**Kick-off memo: floor-standing meat mixer grinder**

Butchers and small processors season their meat in one machine, then carry it to another to mince it. That costs time, and every transfer is a hygiene risk. They want one floor-standing machine that mixes a batch and then grinds it. Mixing must also run on its own.

**Output**
- Batch: 70 kg of meat chunks.
- Medium mince, through 4 to 5 mm holes, at 20 kg/min or more.

**Fits with**
- Size 32 plates and knives that customers already own: plate 100 mm across, 10 to 14 mm thick, with a 13 mm centre hole; knife with a 16 mm square.
- A meat tub 450 mm high, standing on the floor under the outlet.
- A 400 V, 50 Hz three-phase socket, 16 A.

**Room**
- Passes a door 900 mm wide and stands in a bay 1,400 mm long, closed up for work.
- Empty mass 350 kg at most. Two people move it aside to clean the floor.

**Use and safety**
- It works batch after batch in a cold, wet room and is hosed at low pressure every day. Meat juice must not reach the drives, and no lubricant may reach the meat.
- Everything that touches meat comes out by hand, without spanners, except the hopper and what is fixed to it.
- One person opens the hopper, and it stays open by itself. Opening it stops all moving parts within 1 s.

**Business**
- 300 machines a year, at a works cost of 4,500 euros.
- We are a stainless fabrication shop. There is no money for press tools, and welders' hours are our bottleneck.

# The design

## What 70 kg and a 16 A socket allow

Chunks pack at about 0.9 kg/L, so a batch fills 78 L. It needs free height above it to tumble.

At 0.85 efficiency and 0.85 power factor, motors of 5.5 and 0.75 kW draw 6,250 / (1.73 × 400 × 0.72) = 12.5 A. The next size, 7.5 kW, brings the total to 16.5 A and overloads the socket. Grinding therefore gets 5.5 kW.

I take 16 bar behind the plate as the worst pressure. On an 89 mm screw that is 6,220 mm² × 1.6 N/mm² = 10 kN, pushing the screw backward and the head forward.

## Where the drives go

| Question | Chosen | Rejected, and why |
|---|---|---|
| Grinding drive | Motor low down, mostly under the hopper, toothed belt behind it | Gear motor in line with the screw: hopper 645 + head 227 + motor 460 = 1,332 mm. The 68 mm left in the bay must hold gears and thrust bearings; my bearing box alone is 183 mm long. |
| Belt or chain | Belt | A chain needs oil beside a food machine that is hosed daily. |
| Mixing drive | Its own 0.75 kW gear motor | One shared motor needs a clutch and a second reduction of 1,450 / 24 = 60 to 1. |
| Thrust path | 8 mm end walls tied by the hopper | Through the frame: the legs and their welds would carry the 10 kN in bending. |
| Head closure | Hand-turned coarse threads | Bolts need spanners at every wash. |
| Covers | Laser-cut, folded sheet | Pressed covers need tools that we cannot buy. |

## One bowl over one trough

The hopper is a U of 3 mm sheet, 454 mm wide and 629 mm long inside, with a trough in its floor. It holds about 158 L. The batch stands some 80 mm above the paddle shaft, leaving 280 mm below the rim.

Two blades at opposite 45° angles fold the meat toward the middle at 24 rpm. They sweep a radius of 220.3 mm in a bowl of 227 mm, and pass 5.2 mm above the feed screw. The gear motor gives 250 N m; the whole batch at the blades' tips asks 70 × 9.81 × 0.22 = 151 N m.

For washing, a support pin slides out of the front wall. The paddle then moves 31 mm forward, off its 30 mm drive square, and lifts out.

## Turning and holding the screw

Pulleys of 26 and 168 teeth give 1,450 × 26 / 168 = 224 rpm. The motor's 36 N m on a 33.1 mm pitch radius pulls the belt with 1.1 kN. I estimate that a 50 mm wide belt bears about 2 kN, to be confirmed. The pull peaks at 450 / 0.214 = 2.1 kN when the shear pin (below) goes; the maker must allow that peak, or the belt be wider.

Two opposed taper roller bearings carry the drive shaft. Thrust passes from the shaft's collar through the front bearing and the box to four M10 screws, 2.5 kN each. Each screw pulls on the rear wall at most 30 mm from the trough's weld. Over a strip 60 mm wide, 75 N m gives 117 MPa in 8 mm sheet; 6 mm would reach 208 MPa, about the yield of 304.

Both shafts drive through a square coupling with a 6 mm shear pin. At 400 MPa the pin gives way at 28.3 mm² × 400 × 40 mm = 450 N m. It is meant to go before the motors stall, at 600 and 690 N m.

Two lip seals close each shaft hole, with a drained gap between them.

## Cutting with the customer's plates

The screw's pitch falls from 120 to 80 to 50 mm, which builds pressure. Eight flutes keep the meat from spinning in the cylinder. A stud on the screw drives the knife by a 15.6 mm square and runs in the plate's centre hole.

The ring presses plate, knife and screw together. It can follow 6 mm of plate thickness, from 14 down to 8 mm, so a 10 mm plate leaves 2 mm in hand. A second threaded collar with two levers holds the cylinder. Two M12 bolts hold the socket behind it, at about 5 kN each.

## Opening the hopper

The lid weighs about 5 kg and hinges on the left. A 120 N gas spring lifts it in the upper part of its travel, and a slotted stay stops it at 110°. A much stronger spring would twist the shut lid's back corner off the rim. A coded switch behind the lid, worked by a magnet on its back edge, cuts both motors through a safety relay; only the grinding motor has a spring-applied brake.

## Frame and castors

The frame is 50 × 50 × 3 tube with legs splayed 10°, from the narrow hopper to a 640 mm base. By the usual rule three of the four castors share everything: (296 + 70) / 3 = 122 kg, which castors rated 150 kg would bear. But if a full machine rocks on two diagonal castors, each takes (296 + 70) / 2 = 183 kg, so each is rated 200 kg.

## Making 300 a year

| Pieces | Material | Process and what it asks |
|---|---|---|
| Rails, legs | 304 | Sawn tube with mitres, welded in a jig |
| End walls | 304, 8 mm | Laser, fold; the folded foot saves a welded angle |
| Hopper skins | 304, 3 mm | Laser, roll, fold, weld; straight seams |
| Covers, lid | 304, 1.5 mm | Laser, fold; flanges wide enough for rivet nuts |
| Seal boss, head pad | 304 | Welded in, then finished in one clamping so that screw and head line up |
| Socket, cylinder, ring | 304 | Investment cast, then turned; stock on the fits |
| Feed screw | 304 | Cast, ends turned |
| Paddle | 304 | Turned shaft, sawn arms, laser-cut blades; welded and polished |
| Knife, plate | 420, 55 HRC | Laser-cut or turned blank, hardened, ground |
| Shafts | 420 | Turned, milled, hardened at the nose, ground |
| Bearing box | Cast iron | Cast, bored, painted |

Motors, belt, pulleys, bearings, seals, castors, gas spring and electrics are bought.

## Order of assembly

1. Weld the frame; fit the castors.
2. Weld the hopper, finish its bores, press in the seals, bolt it to the frame.
3. Fit the grinding motor, bearing box, mixing drive, pulleys and belt.
4. Fit the starter, cabinet, wiring and covers.
5. Fit the paddle, then the head from socket to ring.
6. Hang the lid; test the stops and the brake.

## Check against the brief

| Target | Verdict |
|---|---|
| 70 kg batch | Met: 158 L for 78 L of meat |
| Mixing alone | Met: separate motor. Evenness to be tested: some 4 L lie round the screw, below the blades. If they stay unmixed, the starter must also run the screw backward, and the knife stud must be locked, since its right-hand thread could then unscrew |
| 20 kg/min | To be tested. Half-filled screw: 4,964 mm² × 44 mm × 224 rpm / 2 = 24.5 L/min, about 25.7 kg/min at 1.05 kg/L for meat pressed solid |
| 4 to 5 mm holes | Met: 4.5 mm |
| Size 32 plates and knives | Met on the sizes given: 100 mm seat, 12.9 mm journal, 15.6 mm square, plates 10 to 14 mm thick |
| 450 mm tub | Met: the levers' lowest point is 516 mm up |
| 16 A socket | Met: about 12.5 A running; starting to be tested |
| 900 mm door | Met: 770 mm with castors swung out |
| 1,400 mm bay | Met: 1,225 mm, castors swung out |
| 350 kg | Met: 296 kg. Two people share a push of about 90 N, at 3% rolling resistance |
| Hosing, juice, lubricant | To be tested. Seals are drained and the belt runs dry, but the covers have open vents and the motors are only IP55; if water gets in, the vents need baffles |
| No spanners | Met: hand threads, a thumb screw, and a groove for a hook (not drawn) that pulls the screw |
| Stays open | Met at 110°: the lid leans on its stay, 20° past upright. One person opens it with 25 N at most |
| Stops within 1 s | To be tested; about 0.3 s estimated for the screw, but the mixing motor has no brake and needs one if the paddle runs on longer |
| 4,500 euros | Not costed, nor are the welders' hours counted; both must be worked out before release. Folded sheet, stock tube and bought drives serve it |

Trade-offs that I accept:
- 55 HRC is near the most that 420 gives.
- The paddle's blades are welded on and cannot be changed singly.

## Open head, falling lid, high rim

The model that follows has none of these three changes yet, and all three hold up its release.
- No switch watches the ring, so the screw can be started with the head open. An interlock must cut both motors unless the ring is screwed on, and has to be tested with 10 and 14 mm plates. Between these the ring stops 4 mm and 240° apart, so a place where a switch finds it every time, clear of the collar's levers, is still to be worked out.
- Let go below about 60°, the lid falls shut. A damper must slow it, with a force still to be worked out so that the lid closes fully.
- The rim is 1,355 mm up, so crates are lifted to chest height or above. A crate lifter must go with the machine, which costs money and floor space. Whether the 4,500 euros must cover it is for the buyer to say.

design.py (build123d, millimetres) builds the pieces and their assembly, and ends with product, the parts list, where each made piece names the folder of its shop programs. Its other words: bodies: what moves as one, the first standing still; joins: how the copies of a body hold; joints: a tree, each at 0 in the pose drawn; after: joints that move first; holds_by: the pair that keeps a setting, or hand, or load; stops: copies that meet at the end of a range; loops: pins that close a linkage; couples: gears, screws, belts and cables; cables: drawn only; order: each copy with the way it comes from, and how far; show: about six seconds of the product at work; comes_out: pulls right out; along: threaded on before the wire is fixed; carries: the load of its use; yearly: how many are made in a year; spec: the ratings, loads, sizes and flows of such a product; turn: leaves its place by turning. Part 1 of 3:

FILE: design.py
"""Floor-standing meat mixer grinder, size 32. The head points to -y; the front wall's face is y = 0."""
import math
from itertools import accumulate

from build123d import *


# Frame
TUBE, TUBE_WALL, TUBE_R = 50, 3, 4
BASE_W, BASE_L = 640, 945
CASTOR_H, WHEEL_D, TRAIL = 155, 125, 35
PAD_W, PAD_L, PAD_T, STEM_HOLE = 65, 90, 15, 13
DECK = CASTOR_H + PAD_T + TUBE  # top of the base rails
TOP, SPLAY = 615, 10  # top of the leg frames, lean of the legs
RAIL_X = (BASE_W - TUBE) / 2
LEG_X = BASE_W / 2 - TUBE / 2 / math.cos(math.radians(SPLAY))  # a leg's axis at its foot
LEG_L = (TOP - TUBE / 2 - DECK) / math.cos(math.radians(SPLAY))
TOP_RAIL_L = 2 * (LEG_X - LEG_L * math.sin(math.radians(SPLAY)))
LEG_MITRE = (90 - SPLAY) / 2
FOOT_BOLT_X, SLEEVE_D, SLEEVE_WALL, SLEEVE_HOLE = 155, 16, 2.5, 16.25

# Hopper
WIDTH, LENGTH, RIM = 470, 645, 1355
WALL, WALL_BEND, FOOT = 8, 8, 48  # the end walls carry the screw's thrust of 10 kN
SKIN, SKIN_BEND, BOWL_R, TROUGH_R = 3, 4, 230, 50
PADDLE_Z, SCREW_Z = 995, 725
BOWL_END = math.asin((TROUGH_R - SKIN) / BOWL_R)  # where the bowl opens into the trough
RIB_T, RIB_DEPTH, RIB_PITCH = 8, 20, 96
BOSS_D, BOSS_L, DRAIN_AT = 90, 37, 21  # seal bosses in the rear wall
BOSS_FIT, SEAL_SEAT, SEAT_DEPTH = BOSS_D - 0.1, 62, 7.5  # the screw's boss centres the bearing box; its spigot and seats are finished after welding, in one set-up with the head pad
DRAIN_THREAD, DRAIN_PITCH, DRAIN_D, DRAIN_TAPPED = 13.16, 1.337, 11.8, 10  # ISO 7 port Rp 1/4
HOSE_D, HOSES = 10, ((-200, 670), (-200, 700))  # the drains go through the motor bed and drip on the floor
BOLT_R, BOX_BOLT_ANGLE = 80, 25

# Lid and stay
SHEET = 1.5  # covers; their bend radius too
LID_W, LID_FRONT, LID_BACK, SKIRT, HINGE_SKIRT, CORNER_GAP = 520, -25, 660, 28, 12, 0.2
HINGE_X, HINGE_Z, LID_OPEN = -245, 1338, 110
BLOCK_L, BLOCK_W, BLOCK_H, BLOCK_HOLE = 38, 25, 20, 2.5  # the hole lies outside the block's middle
PIVOT, POST = Vector(-172, LID_FRONT, 1342), Vector(-142, LID_FRONT, 1299)
STAY_W, STAY_SLOT, SHOULDER = 22, 8.3, 4
HINGE = Vector(HINGE_X, LID_FRONT, HINGE_Z)
STAY_OPEN = (POST - HINGE - (PIVOT - HINGE).rotate(Axis.Y, -LID_OPEN)).length
SWITCH_X, SWITCH_Y, MAGNET_Z, MAGNET_PITCH = 170, 668, 1339, 22  # lid interlock
BALL_RISE, BALL_STUD_HOLE, SPRING_LUG = 9, 6.5, 22
SPRING_Y = LID_BACK + SKIN + BALL_RISE
SPRING_TOP, SPRING_FOOT = Vector(-210, SPRING_Y, 1365), Vector(-23, SPRING_Y, 1331)  # 190 apart when shut, 261 when open

# Cabinet and motor cover
CABINET_L, CABINET_TOP, SEAM, SEAM_GAP, SKIRT_X = BASE_L - LENGTH, 1318, 905, 2, 316
RETURN, FIX_X, TOOL_HOLE = 34, 219, 16  # flanges; a socket reaches each stud through the rear one
LEFT_FIX_Z, RIGHT_FIX_Z, HOOD_FIX_Z = (660, 855), (640, 875), (950, 1285)  # studs on the rear wall
PANEL_NUT_Z, HOOD_NUT_Z, LOW_FIX = (700, 820), (990, 1245), (284, 300)  # rivet nuts for the back panel
PANEL_SCREW_PITCH, BACK_LIP = 200, 18
RIVET_HOLE, RIVET_HEAD = 9, 1.5  # the covers and the back panel stand on rivet nuts M6, whose necks give the screws a grip of 10
COVER_Z, BACK_Y = DECK + RIVET_HEAD, BASE_L + RIVET_HEAD
COVER_FRONT, COVER_L, COVER_H, COVER_TOP_W, COVER_W, COVER_FOOT = 320, 272, 340, 404, 510, 42
COVER_SCREW_X, COVER_SCREW_PITCH = 283, 242
FLOOR_DROP, FLOOR_LAP = 3, 3  # the cover's floor clears the motor's fan cowl and ends over the motor bed's bend
VENT_L, VENT_W, VENT_PITCH, VENT_ROW, VENT_Z = 62, 7, 70, 15, 157
VENT_ROWS = (2, 3, 4, 3, 4, 5, 4, 5, 4, 5, 4, 5, 4, 3, 4, 3, 2)  # slots in each row
COVER_Y, CABINET_Y = COVER_FRONT + SHEET + COVER_L / 2, LENGTH + CABINET_L / 2
RAIL_HOLES = [(COVER_SCREW_X, COVER_Y + s * COVER_SCREW_PITCH / 2) for s in (-1, 1)] + [(RAIL_X, CABINET_Y + s * PANEL_SCREW_PITCH / 2) for s in (-1, 1)]

# Electrics
STARTER_Z, STARTER_FIX, ENTRY_PITCH, EARTH = 1210, 158, 36, (-170, 1080)
BUTTONS = [(y, z) for y in (820, 880) for z in (1250, 1190)]  # start above stop; grinder, then mixer
MAIN_SWITCH, SUPPLY_GLAND, STOP_GLAND = (860, 1100), (860, 990), (690, 1060)  # in the hood's right side
STOP_Y, STOP_Z, STOP_FIX, STOP_ENTRY = 150, STOP_GLAND[1], 46, (60, 0, 13.5)  # emergency stop on the hopper's right side, by the outlet
DUCT, DUCT_Y, DUCT_L = 16, 240, 380

# Grinding drive: 1450 rpm x 26 / 168 = 224 rpm; toothed belt ISO 13050 8M, which pulls 1.1 kN and bears 2 kN
PITCH, PINION_TEETH, WHEEL_TEETH, BELT_TEETH, BELT_C = 8, 26, 168, 206, 393.7
PINION_R, WHEEL_R = (n * PITCH / 2 / math.pi for n in (PINION_TEETH, WHEEL_TEETH))
BELT_Y, BELT_W, BELT_LAND, BELT_BACK, TOOTH_AT = 872, 50, 0.69, 1.55, 1.4  # land, back and teeth from the pitch line
PULLEY_W, HUB_L, PINION_HUB_D, SET_SCREW_AT, MOTOR_SHAFT_D, MOTOR_KEY_TOP = 60, 70, 56, -37, 38, 22.3
BED_Z, BED_FRONT, BED_DEPTH, BED_T, BED_BEND = DECK - 13, 555, 45, 5, 7
BED_W, BED_RIB, BED_RIB_Y = BASE_W - 2 * TUBE, (8, BED_DEPTH - BED_T), 762
SLACKEN, TAKE_UP = 38, 25  # the motor's travel moves the centres 5.7 each way
MOTOR_H, MOTOR_A, MOTOR_B, MOTOR_C, MOTOR_FOOT, MOTOR_L = 132, 216, 140, 89, 250, 460  # IEC 60072 frame 132S, with brake
MOTOR_Y, MOTOR_Z = 826, BED_Z + MOTOR_H
MOTOR_X = math.sqrt(BELT_C ** 2 - (SCREW_Z - MOTOR_Z) ** 2)
FEET_Y = MOTOR_Y - MOTOR_C - MOTOR_B / 2
MOTOR_FEET = [(MOTOR_X + i * MOTOR_A / 2, FEET_Y + j * MOTOR_B / 2) for i in (-1, 1) for j in (-1, 1)]
BAR, BAR_H, BAR_L, BAR_X, TENSION_L = 20, 25, 180, -103, 100  # tension bar
SQUARE, SQUARE_L, SQUARE_ROOT, SQUARE_HOLE = 28, 30, 1, (28.2, 28.2, 4.2)
KEYED_D, KEY_W, KEY_H, KEY_L, KEY_DEPTH, KEY_TOP = 35, 10, 8, 63, 5, 20.8  # DIN 6885 key
NOSE_Y, COUPLING_D, COUPLING_BORE, COUPLING_WEB, COUNTERSINK = LENGTH - WALL - 6, 60, 26, 3, 45
COUPLING_L = COUPLING_BORE + COUPLING_WEB + SQUARE_L  # the square's tip takes the thrust
SHEAR_PIN_D, SHEAR_PIN_SEAT, SHEAR_PIN_AT = 6, 5.98, 16  # shears at 450 N m; the drives stall at 600 and 690
SPIGOT_GROOVE_D, SPIGOT_GROOVE, SPIGOT_GROOVE_AT = 36.8, 2.7, 19.3  # O-ring 36 x 2 shuts the juice out of the coupling
FRONT_BEARING, REAR_BEARING = (40, 80, 19.75, 18, 16, 64), (35, 72, 18.25, 17, 15, 57.5)  # ISO 355 30208 and 30207: bore, outside, width, cone, cup, raceway
SEAL_D, FRONT_JOURNAL, REAR_JOURNAL, HUB_SEAT_D, FRONT_CUP, REAR_CUP = 40, 40.02, 35.01, 34.98, 79.96, 71.96  # bearing seats m5, k5 and N7
FRONT_SEAT, REAR_SEAT, BOX_L, BOX_FLANGE, BOX_FLANGE_T = 58.75, 153, 183, 184, 18
DRAIN_NOTCH, NIPPLE = (22, 25), (-50.5, 0, 105)
COLLAR_Z, SLEEVE_Z = LENGTH + FRONT_SEAT - FRONT_BEARING[2] - NOSE_Y, LENGTH + REAR_SEAT + REAR_BEARING[2] - NOSE_Y  # along the drive shaft
SPACER_Z, HUB_END = COLLAR_Z + FRONT_BEARING[3], BELT_Y + PULLEY_W / 2 - 4 - NOSE_Y
SPACER_D, SPACER_WALL, SPACER_L = 45, 4.5, SLEEVE_Z - REAR_BEARING[3] - SPACER_Z
SEAL_SLEEVE_D, SEAL_SLEEVE_L = 50, BELT_Y + PULLEY_W / 2 - HUB_L - NOSE_Y - SLEEVE_Z
SHAFT_KEY_AT, STUB_KEY_AT = 234, 129

GEAR_FLANGE, GEAR_FLANGE_T, GEAR_BOLT_R, GEAR_PILOT, GEAR_RECESS = 160, 12, 65, 110, 4  # IEC flange 160: bolt circle 130, spigot 110 x 3.5
GEAR_Y, GEAR_SHAFT_AT, GEAR_AXIS, GEAR_OFFSET, GEAR_L, STUB_WASHER_T = LENGTH - WALL + BOSS_L + GEAR_RECESS, 26, 81, 132, 136, 8
PADDLE_FRONT, PADDLE_D, ARM_D, ARM_Y = 42, 40, 30, (190, 480)
PADDLE_L = NOSE_Y - COUPLING_L + COUPLING_BORE - PADDLE_FRONT
SWEEP, BLADE_T, BLADE_W, BLADE_CHORD, BLADE_TIP, BLADE_ANGLE, ARM_L = 220, 10, 55, 410, 162, 45, 192  # the blades pass 5 or more above the feed screw
HUB_BASE_R, HUB_BASE_T, HUB_R, HUB_HIGH, LUG_R, LUG_DROP, PIN_D, HUB_MOUTH = 28, 8, 23, 60, 10, 33, 25, 27.5
HUB_DROP = (RIB_PITCH - RIB_T) / 2 - 0.5
KNOB_AT, RING_GROOVE, TWIST_T, TWIST = 100, 8, 6, 60

# Head: z runs forward from the wall
SOCKET_D, SOCKET_R, EAR_R, HEAD_BOLT_R, SOCKET_TURN, FLANGE_AT, SOCKET_L = 136, 74, 15, 82, -25, 24, 120
HEAD_PAD_T, REGISTER_D, REGISTER_AT = 14, 122, 9  # faced and bored in line with the seal boss after welding
RECESS_D, RECESS = 114, 2.4  # O-ring 108 x 3, squeezed by a fifth
KEY_PIN_D, KEY_PIN_L, KEY_PIN_AT, NOTCH_TO = 12, 21, 31, 39  # the cylinder's key pin
COLLAR_THREAD, RING_THREAD, HEAD_PITCH = 135, 118, 6  # coarse trapezoidal threads that wipe clean
THREAD_DEPTH, THREAD_ROOT, THREAD_ANGLE, THREAD_ENTRY = 3.5, 2.1, 30, 3
COLLAR_AT, RIM_D, LEVER_AT, LEVER_TURN, LEVER_SEAT, LEVER_D, LEVER_HOLE, LEVER_L = 78, 165, 90, 42, 79, 20, 20.2, 130
BORE, MOUTH_D, FLUTES, FLUTE_W, FLUTE_R = 90, 110, 8, 12, 48.5
PLATE_D, PLATE_T, PLATE_AT, RING_TAKE_UP = 100, 14, 196, 6  # size 32 plate: 100 across, 13 hole, 8 to 14 thick; knives with a 16 (5/8 in) square
PLATE_PIN_W, PLATE_PIN_L, PLATE_PIN_SLOT = 8, 7.5, 8.2  # a square pin in a slot of the cylinder's mouth, welded from outside and dressed flush
PLATE_BORE, PLATE_NOTCH, PLATE_HOLE, PLATE_RINGS = 13, (8.4, 8.8, 2.1), 4.5, [(r, r) for r in range(18, 43, 6)]  # rings: radius, holes
KNIFE_D, KNIFE_T, KNIFE_HUB, KNIFE_BLADE, KNIFE_SQUARE, KNIFE_WEDGE, KNIFE_LAND, KNIFE_RELIEF = 89, 9.6, 30, 14, 16, 60, 3, 10
STUD_SQUARE, STUD_COLLAR, STUD_THREAD, STUD_PITCH, BEVEL_FROM = KNIFE_SQUARE - 0.4, 4, 24, 2, KNIFE_HUB / 2 + 1
RING_D, RING_AT, RING_END, HANDWHEEL_AT, HANDWHEEL_R, HANDWHEEL_D, SPOKES, SPOKE_W = 146, 175, 222, 191, 101, 13, 6, 22
SCREW_D, CORE_D, FLIGHT_T, LEADS = 89, 40, 6, [120] * 3 + [80] * 3 + [50] * 3
SCREW_TAIL, SCREW_NOSE = COUPLING_L - COUPLING_BORE - NOSE_Y, PLATE_AT - KNIFE_T - STUD_COLLAR
FLIGHT_AT = SCREW_NOSE + FLIGHT_T - sum(LEADS)

# Holes
BLIND = {6: (5, 14, 18), 8: (6.8, 16, 21), 12: (10.2, 24, 30), 24: (22, 30, 38)}  # metric thread: tap drill, thread's depth, drill's depth
CENTRE_HOLE, M10_CLEAR, M12_CLEAR = 4, 11, 13

# Turned outlines: rows of (diameter, z) or (diameter, z, chamfer)
POST_OUT = [(16, 0), (16, -LID_FRONT, 1)]
BOSS_OUT = [(BOSS_D - 0.2, 0), (BOSS_D - 0.2, WALL), (BOSS_FIT, WALL), (BOSS_FIT, BOSS_L, 1)]
BOSS_IN = [(SEAL_SEAT, 0, 0.5), (SEAL_SEAT, SEAT_DEPTH), (46, SEAT_DEPTH), (46, BOSS_L - SEAT_DEPTH), (SEAL_SEAT, BOSS_L - SEAT_DEPTH), (SEAL_SEAT, BOSS_L, 0.5)]
MIXER_BOSS_OUT = [(BOSS_D - 0.2, 0), (BOSS_D - 0.2, WALL), (GEAR_FLANGE, WALL), (GEAR_FLANGE, BOSS_L + GEAR_RECESS, 1)]
MIXER_BOSS_IN = BOSS_IN + [(GEAR_PILOT, BOSS_L), (GEAR_PILOT, BOSS_L + GEAR_RECESS, 0.5)]
BOX_OUT = [(BOX_FLANGE, 0, 1), (BOX_FLANGE, BOX_FLANGE_T), (104, BOX_FLANGE_T, 5), (96, BOX_L)]
BOX_IN = [(BOSS_D, 0, 4), (BOSS_D, BOSS_L - WALL + 1), (FRONT_CUP, BOSS_L - WALL + 1, 1), (FRONT_CUP, FRONT_SEAT), (70, FRONT_SEAT), (62, FRONT_SEAT + 4), (62, REAR_SEAT),
          (REAR_CUP, REAR_SEAT), (REAR_CUP, BOX_L, 1)]
NOSE_OUT = [(35, -SQUARE_L, 4), (35, 0), (SEAL_D, 6)]  # its cones lead it into the coupling and through the seals
SHAFT_OUT = NOSE_OUT + [(SEAL_D, COLLAR_Z - 6), (48, COLLAR_Z - 6), (48, COLLAR_Z), (FRONT_JOURNAL, COLLAR_Z), (FRONT_JOURNAL, SPACER_Z - 1, 1), (REAR_JOURNAL, SPACER_Z - 1),
                        (REAR_JOURNAL, SLEEVE_Z), (HUB_SEAT_D, SLEEVE_Z), (HUB_SEAT_D, HUB_END, 1), (19.5, HUB_END), (19.5, HUB_END + 5), (24, HUB_END + 5), (24, HUB_END + 42, 2)]
STUB_OUT = NOSE_OUT + [(SEAL_D, GEAR_Y + GEAR_SHAFT_AT - NOSE_Y), (HUB_SEAT_D, GEAR_Y + GEAR_SHAFT_AT - NOSE_Y), (HUB_SEAT_D, GEAR_Y + GEAR_L - 2 - NOSE_Y, 1)]
SEAL_SLEEVE_OUT = [(SEAL_SLEEVE_D, 0), (SEAL_SLEEVE_D, SEAL_SLEEVE_L - 4), (SEAL_SLEEVE_D - 3, SEAL_SLEEVE_L)]
COUPLING_OUT = [(COUPLING_D, 0, 1), (COUPLING_D, COUPLING_L, 1)]
COUPLING_IN = [(PADDLE_D + 1.5, 0), (PADDLE_D, 2), (PADDLE_D, COUPLING_BORE)]
COUPLING_MOUTH = [(SQUARE, COUPLING_L - SQUARE_L), (SQUARE, COUPLING_L - (COUNTERSINK - SQUARE) / 2), (COUNTERSINK, COUPLING_L)]
SPIGOT_D, SPIGOT_L = PADDLE_D - 0.05, COUPLING_BORE + 2
SPIGOT_OUT = [(SPIGOT_D, 0, 1), (SPIGOT_D, SPIGOT_GROOVE_AT), (SPIGOT_GROOVE_D, SPIGOT_GROOVE_AT), (SPIGOT_GROOVE_D, SPIGOT_GROOVE_AT + SPIGOT_GROOVE),
              (SPIGOT_D, SPIGOT_GROOVE_AT + SPIGOT_GROOVE), (SPIGOT_D, SPIGOT_L), (PADDLE_D, SPIGOT_L)]
PADDLE_OUT = [(PADDLE_D, 0, 1)] + [(d, PADDLE_L - z, *edge) for d, z, *edge in SPIGOT_OUT[::-1]]
BUSH_SEAT, BUSH_L, PIN_FIT, PIN_SHOULDER = 23, 20, PIN_D - 0.15, 3.5 - PADDLE_FRONT  # the paddle has 2 of end play
PADDLE_IN = [(BUSH_SEAT, 0), (BUSH_SEAT, BUSH_L), (20.5, BUSH_L), (20.5, 32)]
PIN_OUT = [(6, -PADDLE_FRONT - 30), (19.9, -PADDLE_FRONT - 19),  # the cone lifts the sagging paddle
           (19.9, PIN_SHOULDER), (PIN_FIT, PIN_SHOULDER, 0.5), (PIN_FIT, RING_GROOVE), (21, RING_GROOVE), (21, RING_GROOVE + 3.4), (PIN_FIT, RING_GROOVE + 3.4),
           (PIN_FIT, HUB_HIGH + TWIST_T), (36, HUB_HIGH + TWIST_T), (36, 84, 6), (14, 84, 3), (14, KNOB_AT), (6, KNOB_AT), (6, KNOB_AT + 3), (8, KNOB_AT + 3), (8, KNOB_AT + 13, 1)]
SOCKET_AT, LIP_AT = REGISTER_AT + 0.2, SOCKET_L + 10
SOCKET_THREAD, NUT_THREAD, CYLINDER_THREAD, RING_NUT_THREAD = (98, SOCKET_L), (100, 121), (172, 192), (RING_AT, 200)  # from, to
SOCKET_OUT = [(REGISTER_D - 0.1, SOCKET_AT), (REGISTER_D - 0.1, HEAD_PAD_T), (SOCKET_D, HEAD_PAD_T), (SOCKET_D, 74), (124, 74), (124, SOCKET_THREAD[0]),
              (COLLAR_THREAD, SOCKET_THREAD[0], THREAD_ENTRY), (COLLAR_THREAD, SOCKET_L, THREAD_ENTRY)]
SOCKET_IN = [(RECESS_D, SOCKET_AT), (RECESS_D, REGISTER_AT + RECESS), (106, REGISTER_AT + RECESS), (106, SOCKET_L, 1)]
COLLAR_OUT = [(RIM_D, COLLAR_AT, 2), (RIM_D, 102, 3), (146, 102), (146, 160, 2)]
COLLAR_IN = [(137, COLLAR_AT, 1), (137, NUT_THREAD[0]), (COLLAR_THREAD - HEAD_PITCH, NUT_THREAD[0], THREAD_ENTRY), (COLLAR_THREAD - HEAD_PITCH, NUT_THREAD[1], THREAD_ENTRY),
             (137, NUT_THREAD[1]), (137, LIP_AT), (120, LIP_AT), (120, 160, 1)]
LEVER_OUT = [(LEVER_D, 0), (LEVER_D, LEVER_L, 1.5)]
CYLINDER_AT, CYLINDER_END, SEAT_AT = REGISTER_AT + 0.5, PLATE_AT + PLATE_T - RING_TAKE_UP, PLATE_AT - RING_TAKE_UP
CYLINDER_OUT = [(105.8, CYLINDER_AT, 1), (105.8, SOCKET_L), (127, SOCKET_L), (127, LIP_AT), (RING_THREAD, LIP_AT), (RING_THREAD, 163), (MOUTH_D, 163), (MOUTH_D, CYLINDER_THREAD[0]),
                (RING_THREAD, CYLINDER_THREAD[0], THREAD_ENTRY), (RING_THREAD, CYLINDER_THREAD[1], THREAD_ENTRY), (MOUTH_D, CYLINDER_THREAD[1]), (MOUTH_D, CYLINDER_END, 0.5)]
CYLINDER_IN = [(BORE, CYLINDER_AT, 2), (BORE, SEAT_AT), (PLATE_D + 0.3, SEAT_AT), (PLATE_D + 0.3, CYLINDER_END, 0.5)]
RING_IN = [(RING_THREAD - HEAD_PITCH, RING_AT, THREAD_ENTRY), (RING_THREAD - HEAD_PITCH, RING_NUT_THREAD[1], THREAD_ENTRY), (120, RING_NUT_THREAD[1]), (120, PLATE_AT + PLATE_T),
           (BORE, PLATE_AT + PLATE_T), (BORE, RING_END, 9)]
SCREW_OUT = [(d, SCREW_TAIL + z, *edge) for d, z, *edge in SPIGOT_OUT] + [(CORE_D, SCREW_NOSE)]
STUD_OUT = [(STUD_THREAD, -25, 2), (STUD_THREAD, -5), (21, -5), (21, 0), (36, 0), (36, STUD_COLLAR), (21, STUD_COLLAR), (21, 12), (12.9, 12),
            (12.9, 36), (9, 36), (9, 41), (12.9, 41), (12.9, 45, 1.5)]  # the groove takes a hook that pulls the screw out

UP, DOWN = (Align.CENTER, Align.CENTER, Align.MIN), (Align.CENTER, Align.CENTER, Align.MAX)
X, Y, Z = Vector(1, 0, 0), Vector(0, 1, 0), Vector(0, 0, 1)


def polar(r, *angles):
    return [(r * math.cos(math.radians(a)), r * math.sin(math.radians(a))) for a in angles]

HEAD_BOLTS = polar(HEAD_BOLT_R, SOCKET_TURN, SOCKET_TURN + 180)
BOX_BOLTS = polar(BOLT_R, BOX_BOLT_ANGLE, -BOX_BOLT_ANGLE, 180 + BOX_BOLT_ANGLE, 180 - BOX_BOLT_ANGLE)
GEAR_STUDS = polar(GEAR_BOLT_R, 45, 135, 225, 315)

BACK_SCREWS = [(s * x, z) for s in (-1, 1) for x, z in [LOW_FIX, *((FIX_X, z) for z in PANEL_NUT_Z + HOOD_NUT_Z)]]


def corners(rows, side=1):
    """The points of a turned outline with its chamfers; side is 1 outside and -1 in a bore."""
    line = [Vector(d / 2, z) for d, z, *_ in rows]
    line = [line[0] - side * X, *line, line[-1] - side * X]
    points = []
    for before, at, after, row in zip(line, line[1:], line[2:], rows):
        points += [at + (to - at).normalized() * row[2] for to in (before, after)] if len(row) > 2 else [at]
    return [(p.X, p.Y) for p in points]


def turned(outside, inside=None):
    bore = corners(inside, -1) if inside else [(0, outside[0][1]), (0, outside[-1][1])]
    with BuildPart() as part:
        with BuildSketch(Plane.XZ):
            Polygon(*corners(outside), *bore[::-1], align=None)
        revolve(axis=Axis.Z)
    return part.part


def blind_tap(m):
    drill, thread, depth = BLIND[m]
    Hole(m / 2, thread)
    Hole(drill / 2, depth)


def centre_hole():
    """The 60 degree seat of the tailstock, below z = 0."""
    return Cone(0, CENTRE_HOLE * math.tan(math.pi / 6), CENTRE_HOLE, align=DOWN, mode=Mode.PRIVATE)


def tube(length, start, end):
    """Square tube along x, mitred so that its +y side is the long one."""
    with BuildPart() as part:
        with BuildSketch(Plane.YZ):
            RectangleRounded(TUBE, TUBE, TUBE_R)
            RectangleRounded(TUBE - 2 * TUBE_WALL, TUBE - 2 * TUBE_WALL, TUBE_R - TUBE_WALL, mode=Mode.SUBTRACT)
        extrude(amount=length / 2 + TUBE, both=True)
        for s, mitre in ((-1, start), (1, end)):
            split(bisect_by=Plane((s * length / 2, 0, 0), z_dir=(-s, math.tan(math.radians(mitre)), 0)))
    return part.part


def strip(points, t, r, width, plane=Plane.XZ):
    """Sheet folded along a middle line, centred on the plane; r is the inside radius."""
    with BuildPart() as part:
        with BuildSketch(plane):
            with BuildLine():
                FilletPolyline(*points, radius=r + t / 2)
            trace(line_width=t)
        extrude(amount=width / 2, both=True, dir=plane.z_dir)
    return part.part


def flange(a, b, out, up, height, t=SHEET, r=SHEET):
    """A square fold on the sheet's edge from a to b."""
    a, b = Vector(a), Vector(b)
    line = [(-t, 0), (r + t / 2, 0), (r + t / 2, height - t / 2)]
    return strip(line, t, r, (b - a).length, Plane((a + b) / 2, x_dir=out, z_dir=out.cross(up)))


def teardrop(r, lug, drop):
    """A boss and a smaller lug below it, joined by their tangents."""
    a = math.degrees(math.asin((r - lug) / drop))
    (p, q), (u, v) = polar(r, -a, 180 + a), [(x, y - drop) for x, y in polar(lug, -a, 180 + a)]
    with BuildSketch() as outline:
        with BuildLine():
            ThreePointArc(p, (0, r), q)
            Line(q, v)
            ThreePointArc(v, (0, -drop - lug), u)
            Line(u, p)
        make_face()
    return outline.sketch


def vents(rows):
    with BuildSketch() as slots:
        for k, count in enumerate(rows):
            with Locations((0, (k - (len(rows) - 1) / 2) * VENT_ROW)), GridLocations(VENT_PITCH, 0, count, 1):
                SlotOverall(VENT_L, VENT_W)
    return slots.sketch


# ---------------------------------------------------------------- frame
def make_end_rail():
    return tube(BASE_W - TUBE, 45, 45)


def rail_holes(side):
    return [(side * (BASE_L / 2 - y), x - RAIL_X, TUBE / 2) for x, y in RAIL_HOLES]


STEM_HOLES = [(s * (BASE_L - PAD_L) / 2, (TUBE - PAD_W) / 2, -TUBE / 2) for s in (-1, 1)]


def make_side_rail(side):
    with BuildPart() as rail:
        add(tube(BASE_L - TUBE, 45, 45))
        with Locations(*rail_holes(side)):
            Hole(RIVET_HOLE / 2, TUBE_WALL + 1)
        with Locations(*STEM_HOLES):
            Hole(STEM_HOLE / 2, TUBE_WALL + 1)  # room for the castors' stems
    return rail.part


def make_leg():
    return tube(LEG_L, SPLAY, LEG_MITRE)


def make_top_rail():
    with BuildPart() as rail:
        add(tube(TOP_RAIL_L, LEG_MITRE, LEG_MITRE))
        with Locations(Plane.XZ), GridLocations(2 * FOOT_BOLT_X, 0, 2, 1):
            Cylinder(SLEEVE_HOLE / 2, TUBE, mode=Mode.SUBTRACT)
    return rail.part


def make_rail_sleeve():  # keeps the hopper's bolts from crushing the tube
    return make_washer(SLEEVE_D - 2 * SLEEVE_WALL, SLEEVE_D, TUBE)


def make_castor_pad():
    with BuildPart() as pad:
        with BuildSketch():
            RectangleRounded(PAD_L, PAD_W, TUBE_R)
            Circle(6, mode=Mode.SUBTRACT)  # M12
        extrude(amount=PAD_T)
    return pad.part


def make_motor_bed():
    with BuildPart() as bed:
        add(strip([(BASE_L - TUBE - BED_FRONT, -BED_T / 2), (BED_T / 2, -BED_T / 2), (BED_T / 2, -BED_DEPTH)], BED_T, BED_BEND, BED_W, Plane.YZ))
        with BuildSketch():
            with Locations(*[(x + (TAKE_UP - SLACKEN) / 2, y - BED_FRONT) for x, y in MOTOR_FEET]):
                SlotCenterToCenter(SLACKEN + TAKE_UP, M10_CLEAR)
            with Locations(*[(x, y - BED_FRONT) for x, y in HOSES]):
                Circle(HOSE_D / 2 + 1)
        extrude(amount=-BED_T, mode=Mode.SUBTRACT)
    return bed.part


def make_bed_rib():  # takes the belt's pull on the motor's rear feet
    with BuildPart() as rib:
        Box(BED_W, *BED_RIB)
    return rib.part


def make_tension_bar():
    with BuildPart() as bar:
        Box(BAR, BAR_L, BAR_H)
        with Locations(Plane.YZ), GridLocations(MOTOR_B, 0, 2, 1):
            Cylinder(5, BAR, mode=Mode.SUBTRACT)  # M10
    return bar.part


# ---------------------------------------------------------------- hopper
def end_wall(way, holes):
    """A wall whose foot points along way * y; holes are (x, height, diameter)."""
    with BuildPart() as wall:
        add(strip([(way * WALL / 2, RIM - TOP), (way * WALL / 2, WALL / 2), (way * FOOT, WALL / 2)], WALL, WALL_BEND, WIDTH, Plane.YZ))
        with BuildSketch(Plane.XZ):
            with Locations((-BOWL_R, HINGE_Z - BLOCK_H / 2 - TOP)):
                Rectangle(BLOCK_W, 2 * BLOCK_H, align=(Align.MAX, Align.MIN))  # seat of the hinge block
            for x, z, d in holes:
                with Locations((x, z - TOP)):
                    Circle(d / 2)
        extrude(amount=WALL, both=True, mode=Mode.SUBTRACT)
        with Locations((0, way * TUBE / 2, WALL)), GridLocations(2 * FOOT_BOLT_X, 0, 2, 1):
            Hole(M10_CLEAR / 2, WALL)
    return wall.part


def make_front_wall():
    return end_wall(1, [(0, PADDLE_Z, PIN_D + 0.5), (0, SCREW_Z, 2 * (TROUGH_R - SKIN)), *((x, SCREW_Z + z, M12_CLEAR + 1) for x, z in HEAD_BOLTS)])


def make_rear_wall():
    return end_wall(-1, [(0, PADDLE_Z, BOSS_D + 0.2), (0, SCREW_Z, BOSS_D + 0.2), *((x, SCREW_Z + z, M10_CLEAR) for x, z in BOX_BOLTS)])


def make_wrapper():
    r, top = BOWL_R - SKIN / 2, RIM - SKIN / 2 - PADDLE_Z
    with BuildPart() as wrapper:
        with BuildSketch(Plane.XZ):
            with BuildLine():
                FilletPolyline((-HINGE_X, top), (r, top), (r, 0), radius=SKIN_BEND + SKIN / 2)
                RadiusArc((r, 0), (r * math.sin(BOWL_END), -r * math.cos(BOWL_END)), r)
            trace(line_width=SKIN)
        extrude(amount=LENGTH / 2 - WALL, both=True, dir=Y)
    return wrapper.part


def make_trough():
    r, top = TROUGH_R - SKIN / 2, PADDLE_Z - BOWL_R * math.cos(BOWL_END) - SCREW_Z
    with BuildPart() as trough:
        with BuildSketch(Plane.XZ):
            with BuildLine():
                Line((-r, top), (-r, 0))
                ThreePointArc((-r, 0), (0, -r), (r, 0))
                Line((r, 0), (r, top))
            trace(line_width=SKIN)
        extrude(amount=LENGTH / 2 - WALL, both=True, dir=Y)
    return trough.part


def make_rib():
    with BuildPart() as rib:
        with BuildSketch() as outline:
            Rectangle(WIDTH, RIB_DEPTH, align=(Align.CENTER, Align.MAX))
            fillet(outline.vertices().group_by(Axis.Y)[0], 12)
        extrude(amount=RIB_T / 2, both=True)
    return rib.part


def make_hinge_block():
    with BuildPart() as block:
        Box(BLOCK_W, BLOCK_H, BLOCK_L, align=DOWN)
        with Locations((-BLOCK_HOLE, 0)):
            blind_tap(6)
    return block.part


def make_stay_post():
    with BuildPart() as post:
        add(turned(POST_OUT))
        with Locations((0, 0, -LID_FRONT)):
            blind_tap(6)
    return post.part


def drained(outside, inside):
    """A boss for two lip seals, with a tapped drain between them."""
    with BuildPart() as boss:
        add(turned(outside, inside))
        with Locations(Location((0, outside[-1][0] / 2, DRAIN_AT), (-90, 0, 0))):
            Hole(DRAIN_THREAD / 2, DRAIN_TAPPED)
            Hole(DRAIN_D / 2, outside[-1][0] / 2)
    return boss.part


def make_seal_boss():
    return drained(BOSS_OUT, BOSS_IN)


def make_mixer_boss():  # its recess centres the gear motor on the seals
    with BuildPart() as boss:
        add(drained(MIXER_BOSS_OUT, MIXER_BOSS_IN))
        with Locations(*[(x, y, BOSS_L + GEAR_RECESS) for x, y in GEAR_STUDS]):
            blind_tap(8)
    return boss.part


def make_cable_duct():
    with BuildPart() as duct:
        with BuildSketch():
            RectangleRounded(DUCT, DUCT, 2)
            RectangleRounded(DUCT - 2 * SHEET, DUCT - 2 * SHEET, 2 - SHEET, mode=Mode.SUBTRACT)
        extrude(amount=DUCT_L)
    return duct.part


def hub_base():
    with BuildSketch() as base:
        Circle(HUB_BASE_R)
        Rectangle(2 * HUB_BASE_R, HUB_DROP, align=(Align.CENTER, Align.MAX))
        fillet(base.vertices().group_by(Axis.Y)[0], 4)
    return base.sketch


def make_front_hub():
    with BuildPart() as hub:
        extrude(hub_base(), HUB_BASE_T, dir=Z)
        extrude(teardrop(HUB_R, LUG_R, LUG_DROP), HUB_HIGH, dir=Z)
        with Locations((0, 0, HUB_HIGH)):
            CounterSinkHole(PIN_D / 2, HUB_MOUTH / 2, counter_sink_angle=60)  # leads the O-ring in
        with Locations((0, -LUG_DROP, HUB_HIGH)):
            blind_tap(6)
    return hub.part


# ---------------------------------------------------------------- lid and covers
def skirt(a, b, out, height):
    """A fold downward that is longer below its bend, to meet its neighbours."""
    a, b = Vector(a), Vector(b)
    with BuildPart() as fold:
        add(flange(a, b, out, -Z, height))
        with Locations(Plane((a + b) / 2 + (out - Z) * 1.5 * SHEET, x_dir=out)):
            Box(SHEET, (b - a).length + 2 * (SHEET - CORNER_GAP), height - 2 * SHEET, align=DOWN)
    return fold.part


def make_lid():  # its skirts meet at the corners; the welds there are left off
    x, front, back, z = LID_W / 2 - 2 * SHEET, LID_FRONT + 2 * SHEET, LID_BACK - 2 * SHEET, SHEET / 2
    with BuildPart() as lid:
        with Locations((0, (front + back) / 2, z)):
            Box(2 * x, back - front, SHEET)
        add(skirt((-x, front, z), (x, front, z), -Y, SKIRT))
        add(skirt((-x, back, z), (x, back, z), Y, SKIRT))
        add(skirt((x, front, z), (x, back, z), X, SKIRT))
        add(skirt((-x, front, z), (-x, back, z), -X, HINGE_SKIRT))
        with Locations(*[Location((HINGE_X, y, HINGE_Z - RIM), (90, 0, 0)) for y in (LID_FRONT, LID_BACK)]):
            Cylinder(STAY_SLOT / 2, 4 * SHEET, mode=Mode.SUBTRACT)
        with Locations(Location(PIVOT - RIM * Z, (90, 0, 0))):
            Hole(3.1, SHEET)
        with Locations(Location((SWITCH_X, LID_BACK, MAGNET_Z - RIM), (-90, 0, 0))), GridLocations(MAGNET_PITCH, 0, 2, 1):
            Hole(2.25, SHEET)
    return lid.part


def make_stay():
    with BuildPart() as stay:
        with BuildSketch():
            SlotCenterPoint((STAY_OPEN / 2, 0), (0, 0), STAY_W)
            Circle(STAY_SLOT / 2, mode=Mode.SUBTRACT)
            SlotCenterPoint(((STAY_OPEN + STAY_W) / 2, 0), (STAY_W, 0), STAY_SLOT, mode=Mode.SUBTRACT)
        extrude(amount=SKIN)
    return stay.part


def make_spring_lug():
    with BuildPart() as lug:
        with BuildSketch():
            with Locations((0, SPRING_LUG)):
                add(teardrop(12, 8, SPRING_LUG))
            Circle(BALL_STUD_HOLE / 2, mode=Mode.SUBTRACT)
        extrude(amount=SKIN, dir=Z)
    return lug.part


def make_spring_bracket():
    with BuildPart() as bracket:
        with BuildSketch() as outline:
            with Locations((0, CABINET_TOP - SPRING_FOOT.Z)):
                Trapezoid(50, 22, 60, align=(Align.CENTER, Align.MIN))
            fillet(outline.vertices().group_by(Axis.Y)[-1], 4)
            SlotCenterPoint((0, 10), (0, 0), BALL_STUD_HOLE, mode=Mode.SUBTRACT)
        extrude(amount=SKIN, dir=Z)
    return bracket.part


KNEE, HEM = Vector(WIDTH / 2 - SHEET / 2, 0, TOP), Vector(SKIRT_X - SHEET / 2, 0, COVER_Z + SHEET / 2)
SLOPE = (HEM - KNEE).normalized()
SLOPE_OUT = SLOPE.cross(Y)


def make_side_panel():
    top, half = Vector(KNEE.X, 0, SEAM - SEAM_GAP / 2), CABINET_L / 2 - 2 * SHEET
    with BuildPart() as panel:
        add(strip([(p.X, p.Z) for p in (top, KNEE, HEM, HEM - 40 * X)], SHEET, SHEET, 2 * half))
        for out in (Y, -Y):
            add(flange(top + out * half, KNEE + 3 * Z + out * half, out, -X, RETURN))
            add(flange(KNEE + 3 * SLOPE + out * half, HEM - 10 * SLOPE + out * half, out, -SLOPE_OUT, RETURN))
        for way, studs, tools in ((1, RIGHT_FIX_Z, LEFT_FIX_Z), (-1, LEFT_FIX_Z, RIGHT_FIX_Z)):  # turned round, it is the left panel
            with BuildSketch(Plane.XZ):
                with Locations(LOW_FIX, *[(FIX_X, z) for z in studs + PANEL_NUT_Z]):
                    Circle(RIVET_HOLE / 2)
                with Locations(*[(FIX_X, z) for z in tools]):
                    Circle(TOOL_HOLE / 2)
            extrude(amount=way * CABINET_L, mode=Mode.SUBTRACT)
        with Locations((RAIL_X, 0, COVER_Z + SHEET)), GridLocations(0, PANEL_SCREW_PITCH, 1, 2):
            Hole(3.5, SHEET)
    return panel.part


def make_hood():
    x, half = KNEE.X, CABINET_L / 2 - 2 * SHEET
    low, top = SEAM + SEAM_GAP / 2 - CABINET_TOP, -SHEET / 2
    with BuildPart() as hood:
        add(strip([(-x, low), (-x, top), (x, top), (x, low)], SHEET, SHEET, 2 * half))
        for i in (-1, 1):
            for j in (-1, 1):
                add(flange((i * x, j * half, low), (i * x, j * half, -6), j * Y, -i * X, RETURN))
        add(flange((RETURN + 4 - x, -half, top), (x - RETURN - 4, -half, top), -Y, -Z, BACK_LIP))  # lies on the rear wall
        for way, heights, d in ((1, HOOD_FIX_Z, RIVET_HOLE), (-1, HOOD_FIX_Z, TOOL_HOLE), (-1, HOOD_NUT_Z, RIVET_HOLE)):
            with BuildSketch(Plane.XZ):
                with Locations(*[(s * FIX_X, z - CABINET_TOP) for s in (-1, 1) for z in heights]):
                    Circle(d / 2)
            extrude(amount=way * CABINET_L, mode=Mode.SUBTRACT)
        for places, d in (([*BUTTONS, MAIN_SWITCH], 22.5), ([SUPPLY_GLAND], 25.5), ([STOP_GLAND], 20.5)):  # IEC 60947-5-1 controls, glands M25 and M20
            with Locations(*[Location((WIDTH / 2, y - CABINET_Y, z - CABINET_TOP), (0, 90, 0)) for y, z in places]):
                Hole(d / 2, SHEET)
        with Locations((SWITCH_X, SWITCH_Y - CABINET_Y)):
            Hole(18.5 / 2, SHEET)  # lid switch
    return hood.part


def make_back_panel():
    inset = SHEET / 2 - 0.3  # its lips go over the side panels
    knee, hem = KNEE - inset * X, HEM - inset * X - 2 * SLOPE
    top = Vector(knee.X, 0, CABINET_TOP - SHEET + 0.3)
    with BuildPart() as panel:
        with BuildSketch(Plane.XZ):
            Polygon(*[(p.X, p.Z) for p in (hem, knee, top)], *[(-p.X, p.Z) for p in (top, knee, hem)], align=None)
            with Locations(*BACK_SCREWS):
                Circle(3.5, mode=Mode.SUBTRACT)
            with Locations((0, DECK + VENT_Z)):
                add(vents((5, 4) * 4 + (5,)), mode=Mode.SUBTRACT)  # the motor's air leaves here
        extrude(amount=SHEET / 2, both=True)
        add(flange(top, (-top.X, 0, top.Z), Z, -Y, BACK_LIP))
        for s in (-1, 1):
            a, b, c, d, out = (Vector(s * p.X, 0, p.Z) for p in (top, knee + 3 * Z, knee + 3 * SLOPE, hem - 5 * SLOPE, SLOPE_OUT))
            add(flange(a, b, s * X, -Y, BACK_LIP))
            add(flange(c, d, out, -Y, BACK_LIP))
    return panel.part


def make_motor_cover():
    half = [(COVER_W / 2 + COVER_FOOT, SHEET / 2), (COVER_W / 2, SHEET / 2), (COVER_TOP_W / 2, COVER_H)]
    with BuildPart() as cover:
        add(strip(half + [(-x, z) for x, z in half[::-1]], SHEET, SHEET, COVER_L))
        with Locations((0, 0, SHEET)), GridLocations(2 * COVER_SCREW_X, COVER_SCREW_PITCH, 2, 2):
            Hole(3.5, SHEET)
    return cover.part


def make_vent_plate():
    low = BED_Z - FLOOR_DROP - COVER_Z + 2 * SHEET
    with BuildPart() as plate:
        with BuildSketch(Plane.XZ):
            half = [(COVER_W / 2, low), (COVER_W / 2, SHEET / 2), (COVER_TOP_W / 2, COVER_H)]
            Polygon(*half, *[(-x, z) for x, z in half[::-1]], align=None)
            with Locations((0, VENT_Z)):
                add(vents(VENT_ROWS), mode=Mode.SUBTRACT)
        extrude(amount=SHEET / 2, both=True)
        x = COVER_W / 2 - 4
        add(flange((-x, 0, low), (x, 0, low), -Z, Y, BED_FRONT + FLOOR_LAP - COVER_FRONT))  # closes the floor as far as the motor bed
    return plate.part


# ---------------------------------------------------------------- drives
def make_bearing_box():
    with BuildPart() as box:
        add(turned(BOX_OUT, BOX_IN))
        with Locations(*BOX_BOLTS):
            Hole(5)  # M10
        Box(DRAIN_NOTCH[0], BOX_FLANGE, DRAIN_NOTCH[1], align=(Align.CENTER, Align.MIN, Align.MIN), mode=Mode.SUBTRACT)
        with Locations(Location(NIPPLE, (0, -90, 0))):
            Hole(4, 10)  # M8 x 1
            Hole(3.5, 25)
    return box.part


def drive_end(outline, key_at):
    """A shaft with the coupling's square on its nose and a keyway."""
    with BuildPart() as shaft:
        add(turned(outline))
        with BuildSketch(Plane.XZ) as flat:
            with Locations((SQUARE / 2, 0)):
                Rectangle(SQUARE, 2 * SQUARE_L, align=(Align.MIN, Align.MAX))
            fillet(flat.vertices(), SQUARE_ROOT)
        cutter = extrude(amount=SQUARE, both=True, mode=Mode.PRIVATE)
        with PolarLocations(0, 4):
            add(cutter, mode=Mode.SUBTRACT)
        with BuildSketch(Plane.YZ.offset(KEYED_D / 2 - KEY_DEPTH)):
            with Locations((0, key_at)):
                SlotOverall(KEY_L, KEY_W, rotation=90)
        extrude(amount=KEY_H, mode=Mode.SUBTRACT)
    return shaft.part

def make_drive_shaft():
    with BuildPart() as shaft:
        add(drive_end(SHAFT_OUT, SHAFT_KEY_AT))
        add(Pos(0, 0, SHAFT_OUT[-1][1]) * centre_hole(), mode=Mode.SUBTRACT)
    return shaft.part


def make_paddle_stub():
    with BuildPart() as stub:
        add(drive_end(STUB_OUT, STUB_KEY_AT))
        with Locations((0, 0, STUB_OUT[-1][1])):
            blind_tap(12)
    return stub.part


def make_stub_washer():
    return make_washer(13, 50, STUB_WASHER_T)


def make_bearing_spacer():  # ground to leave 0.05 of end play when the shaft's nut is tight
    return make_washer(SPACER_D - 2 * SPACER_WALL, SPACER_D, SPACER_L)


def make_seal_sleeve():
    return turned(SEAL_SLEEVE_OUT, [(KEYED_D, 0), (KEYED_D, SEAL_SLEEVE_L)])


def make_coupling():
    with BuildPart() as coupling:
        add(turned(COUPLING_OUT))
        add([turned(COUPLING_IN), turned(COUPLING_MOUTH)], mode=Mode.SUBTRACT)
        with BuildSketch(Plane.XY.offset(COUPLING_L - SQUARE_L)):
            RectangleRounded(*SQUARE_HOLE)
        extrude(amount=COUPLING_L, mode=Mode.SUBTRACT)
        with Locations(Location((0, 0, SHEAR_PIN_AT), (0, 90, 0))):
            Hole(SHEAR_PIN_SEAT / 2)
    return coupling.part


# ---------------------------------------------------------------- paddle
def make_paddle_shaft():
    with BuildPart() as shaft:
        add(turned(PADDLE_OUT))
        add(turned(PADDLE_IN), mode=Mode.SUBTRACT)
        with Locations(Location((0, 0, PADDLE_L - COUPLING_BORE + SHEAR_PIN_AT), (0, 90, 0))):
            Hole(SHEAR_PIN_D / 2)
    return shaft.part


def make_paddle_arm():
    with BuildPart() as arm:
        Cylinder(ARM_D / 2, ARM_L, align=UP)
        Cylinder(PADDLE_D / 2, 2 * ARM_D, rotation=(90, 0, 0), mode=Mode.SUBTRACT)  # saddle
    return arm.part


def make_paddle_blade():
    half = BLADE_CHORD / 2
    with BuildPart() as blade:
        with BuildSketch() as outline:
            with BuildLine():
                ThreePointArc((-half, BLADE_TIP), (0, SWEEP), (half, BLADE_TIP))
                Line((half, BLADE_TIP), (half, BLADE_TIP - BLADE_W))
                ThreePointArc((half, BLADE_TIP - BLADE_W), (0, SWEEP - BLADE_W), (-half, BLADE_TIP - BLADE_W))
                Line((-half, BLADE_TIP - BLADE_W), (-half, BLADE_TIP))
            make_face()
            fillet(outline.vertices(), 12)
            Rectangle(ARM_D + 0.2, ARM_L, align=(Align.CENTER, Align.MIN), mode=Mode.SUBTRACT)
        extrude(amount=BLADE_T / 2, both=True, dir=Z)
    return blade.part


def make_support_pin():
    with BuildPart() as pin:
        add(turned(PIN_OUT))
        add(Location((0, 0, PIN_OUT[0][1]), (180, 0, 0)) * centre_hole(), mode=Mode.SUBTRACT)
    return pin.part


def make_twist_arm():
    with BuildPart() as arm:
        with BuildSketch():
            add(teardrop(20, LUG_R, LUG_DROP))
            Circle(PIN_D / 2 + 0.1, mode=Mode.SUBTRACT)
            SlotArc(Edge.make_circle(LUG_DROP, start_angle=270, end_angle=310), 7, mode=Mode.SUBTRACT)  # the paddle's drag turns this hook onto the thumb screw
        extrude(amount=TWIST_T, dir=Z)
    return arm.part


# ---------------------------------------------------------------- head
def socket_flange():
    with BuildSketch() as oval:
        with PolarLocations(0, 2, SOCKET_TURN + 90):
            add(teardrop(SOCKET_R, EAR_R, HEAD_BOLT_R))
    return oval.sketch


def thread_phase(side, turn):
    """Where a thread's groove crosses +x; side is -1 in a nut, and turn is the piece's angle on the head."""
    return HEAD_PITCH * (turn / 360 + (side < 0) / 2)


def thread_groove(d, start, end, side, turn=0):
    """The turns of a right-hand trapezoidal groove."""
    count = math.ceil((end - start) / HEAD_PITCH) + 1
    first = (start + end - count * HEAD_PITCH) / 2
    root = d / 2 - THREAD_DEPTH if side > 0 else (d - HEAD_PITCH) / 2 + THREAD_DEPTH
    depth = THREAD_DEPTH + 0.5
    mouth = THREAD_ROOT / 2 + depth * math.tan(math.radians(THREAD_ANGLE / 2))
    with BuildPart() as groove:
        with BuildSketch(Plane.XZ):
            Polygon((root, -THREAD_ROOT / 2), (root + side * depth, -mouth), (root + side * depth, mouth), (root, THREAD_ROOT / 2), align=None)
        sweep(path=Edge.make_helix(HEAD_PITCH, HEAD_PITCH, root), is_frenet=True)
    angle = (first - thread_phase(side, turn)) / HEAD_PITCH % 1 * 360
    return [Location((0, 0, first + k * HEAD_PITCH), (0, 0, angle)) * groove.part for k in range(count)]


def pad_outline():
    with BuildSketch() as outline:
        add(socket_flange())
        Circle(TROUGH_R - SKIN, mode=Mode.SUBTRACT)
    return outline.sketch


def make_head_pad():
    with BuildPart() as pad:
        extrude(pad_outline(), HEAD_PAD_T, dir=Z)
        with Locations(*HEAD_BOLTS):
            Hole(M12_CLEAR / 2)
        add(turned([(REGISTER_D, REGISTER_AT), (REGISTER_D, HEAD_PAD_T - 1), (REGISTER_D + 2, HEAD_PAD_T)]), mode=Mode.SUBTRACT)
    return pad.part


def make_head_socket():
    with BuildPart() as socket:
        add(turned(SOCKET_OUT, SOCKET_IN))
        with BuildSketch(Plane.XY.offset(HEAD_PAD_T)):
            add(socket_flange())
            Circle(60, mode=Mode.SUBTRACT)
            with Locations(*HEAD_BOLTS):
                Circle(M12_CLEAR / 2, mode=Mode.SUBTRACT)
        extrude(amount=FLANGE_AT - HEAD_PAD_T)
        for turn in thread_groove(COLLAR_THREAD, *SOCKET_THREAD, 1):
            add(turn, mode=Mode.SUBTRACT)
        with Locations(Rot(0, 0, SOCKET_TURN) * Location((0, SOCKET_D / 2, KEY_PIN_AT), (-90, 0, 0))):
            Hole(KEY_PIN_D / 2, 30)
    return socket.part


def make_collar():
    with BuildPart() as collar:
        add(turned(COLLAR_OUT, COLLAR_IN))
        for turn in thread_groove(COLLAR_THREAD, *NUT_THREAD, -1, LEVER_TURN):
            add(turn, mode=Mode.SUBTRACT)
        with Locations(*[Location((s * LEVER_SEAT, 0, LEVER_AT), (0, s * 90, 0)) for s in (-1, 1)]):
            Cylinder(LEVER_HOLE / 2, 5, align=UP, mode=Mode.SUBTRACT)
    return collar.part


def make_lever():
    return turned(LEVER_OUT)


def make_key_pin():
    return turned([(KEY_PIN_D, 0), (KEY_PIN_D, KEY_PIN_L)])


def make_plate_pin():
    with BuildPart() as pin:
        Box(PLATE_PIN_W, PLATE_PIN_W, PLATE_PIN_L, align=UP)
    return pin.part


def cylinder_hollows():
    """The cast flutes, and the notch for the socket's key pin."""
    with BuildPart() as hollows:
        with BuildSketch(Plane.XY.offset(-5)):
            with PolarLocations(FLUTE_R - FLUTE_W / 2, FLUTES, 180 / FLUTES):
                Circle(FLUTE_W / 2)
        extrude(amount=CYLINDER_END + 10)
        with BuildSketch(Plane.XZ.offset(-60)):
            SlotOverall(2 * NOTCH_TO, KEY_PIN_D + 0.8, rotation=90)
        extrude(amount=20)
    return hollows.part


def make_cylinder():
    with BuildPart() as cylinder:
        add(turned(CYLINDER_OUT, CYLINDER_IN))
        for turn in thread_groove(RING_THREAD, *CYLINDER_THREAD, 1, SOCKET_TURN):
            add(turn, mode=Mode.SUBTRACT)
        add(cylinder_hollows(), mode=Mode.SUBTRACT)
        with Locations((0, MOUTH_D / 2, CYLINDER_END)):
            Box(PLATE_PIN_SLOT, 2 * PLATE_PIN_L, PLATE_PIN_W, align=DOWN, mode=Mode.SUBTRACT)
    return cylinder.part


def ring_outside():
    with BuildPart() as ring:
        with Locations((0, 0, RING_AT)):
            Cylinder(RING_D / 2, RING_END - RING_AT, align=UP)
        fillet(ring.edges().sort_by(Axis.Z)[-1], 8)
        with BuildSketch(Plane.XY.offset(HANDWHEEL_AT)) as spokes:
            with PolarLocations(0, SPOKES // 2, 180 / SPOKES, 180):
                Rectangle(2 * HANDWHEEL_R - 2, SPOKE_W)
            Circle(RING_D / 2 + 1)
            fillet(spokes.vertices().filter_by(lambda v: math.hypot(v.X, v.Y) < RING_D / 2 + 2 and abs(v.Y) > 1), 10)
        extrude(amount=4, both=True)
        with Locations((0, 0, HANDWHEEL_AT)):
            Torus(HANDWHEEL_R, HANDWHEEL_D / 2)
    return ring.part


def make_ring():
    with BuildPart() as ring:
        add(ring_outside())
        with BuildSketch(Plane.XZ):
            Polygon((0, RING_AT), *corners(RING_IN, -1), (0, RING_END), align=None)
        revolve(axis=Axis.Z, mode=Mode.SUBTRACT)
        for turn in thread_groove(RING_THREAD, *RING_NUT_THREAD, -1):
            add(turn, mode=Mode.SUBTRACT)
    return ring.part


def flight(d, nose):
    """A left-hand flight of falling lead."""
    with BuildPart() as turns:
        for z, lead in zip(accumulate(LEADS, initial=FLIGHT_AT), LEADS):
            with BuildSketch(Plane.XZ):
                with Locations((d / 2, z)):
                    Rectangle((d - CORE_D) / 2 + 2, FLIGHT_T, align=(Align.MAX, Align.CENTER))
            sweep(path=Edge.make_helix(lead, lead, d / 2, center=(0, 0, z), lefthand=True), is_frenet=True)
        split(bisect_by=Plane.XY.offset(nose), keep=Keep.BOTTOM)
    return turns.part


def make_feed_screw():
    with BuildPart() as screw:
        add(flight(SCREW_D, SCREW_NOSE))
        add(turned(SCREW_OUT))
        with Locations((0, 0, SCREW_NOSE)):
            blind_tap(STUD_THREAD)
        with Locations(Location((0, 0, SCREW_TAIL + COUPLING_BORE - SHEAR_PIN_AT), (0, 90, 0))):
            Hole(SHEAR_PIN_D / 2, CORE_D)
    return screw.part


def make_knife_stud():
    with BuildPart() as stud:
        add(turned(STUD_OUT))
        with BuildSketch(Plane.XY.offset(STUD_COLLAR)):
            Circle(15)
            Rectangle(STUD_SQUARE, STUD_SQUARE, mode=Mode.SUBTRACT)
        extrude(amount=KNIFE_T, mode=Mode.SUBTRACT)
    return stud.part


def knife_blank():
    with BuildSketch() as star:
        with PolarLocations(0, 2, 0, 180):
            Rectangle(KNIFE_D, KNIFE_BLADE)
        Circle(KNIFE_D / 2, mode=Mode.INTERSECT)
        Circle(KNIFE_HUB / 2)
        fillet(star.vertices().filter_by(lambda v: Vector(v).length < KNIFE_HUB / 2 + 1 and min(abs(v.X), abs(v.Y)) > 1), 2)
        RectangleRounded(KNIFE_SQUARE, KNIFE_SQUARE, 1, rotation=45, mode=Mode.SUBTRACT)
    return star.sketch


KNIFE_HEEL = (KNIFE_BLADE - KNIFE_LAND) * math.tan(math.radians(KNIFE_RELIEF))
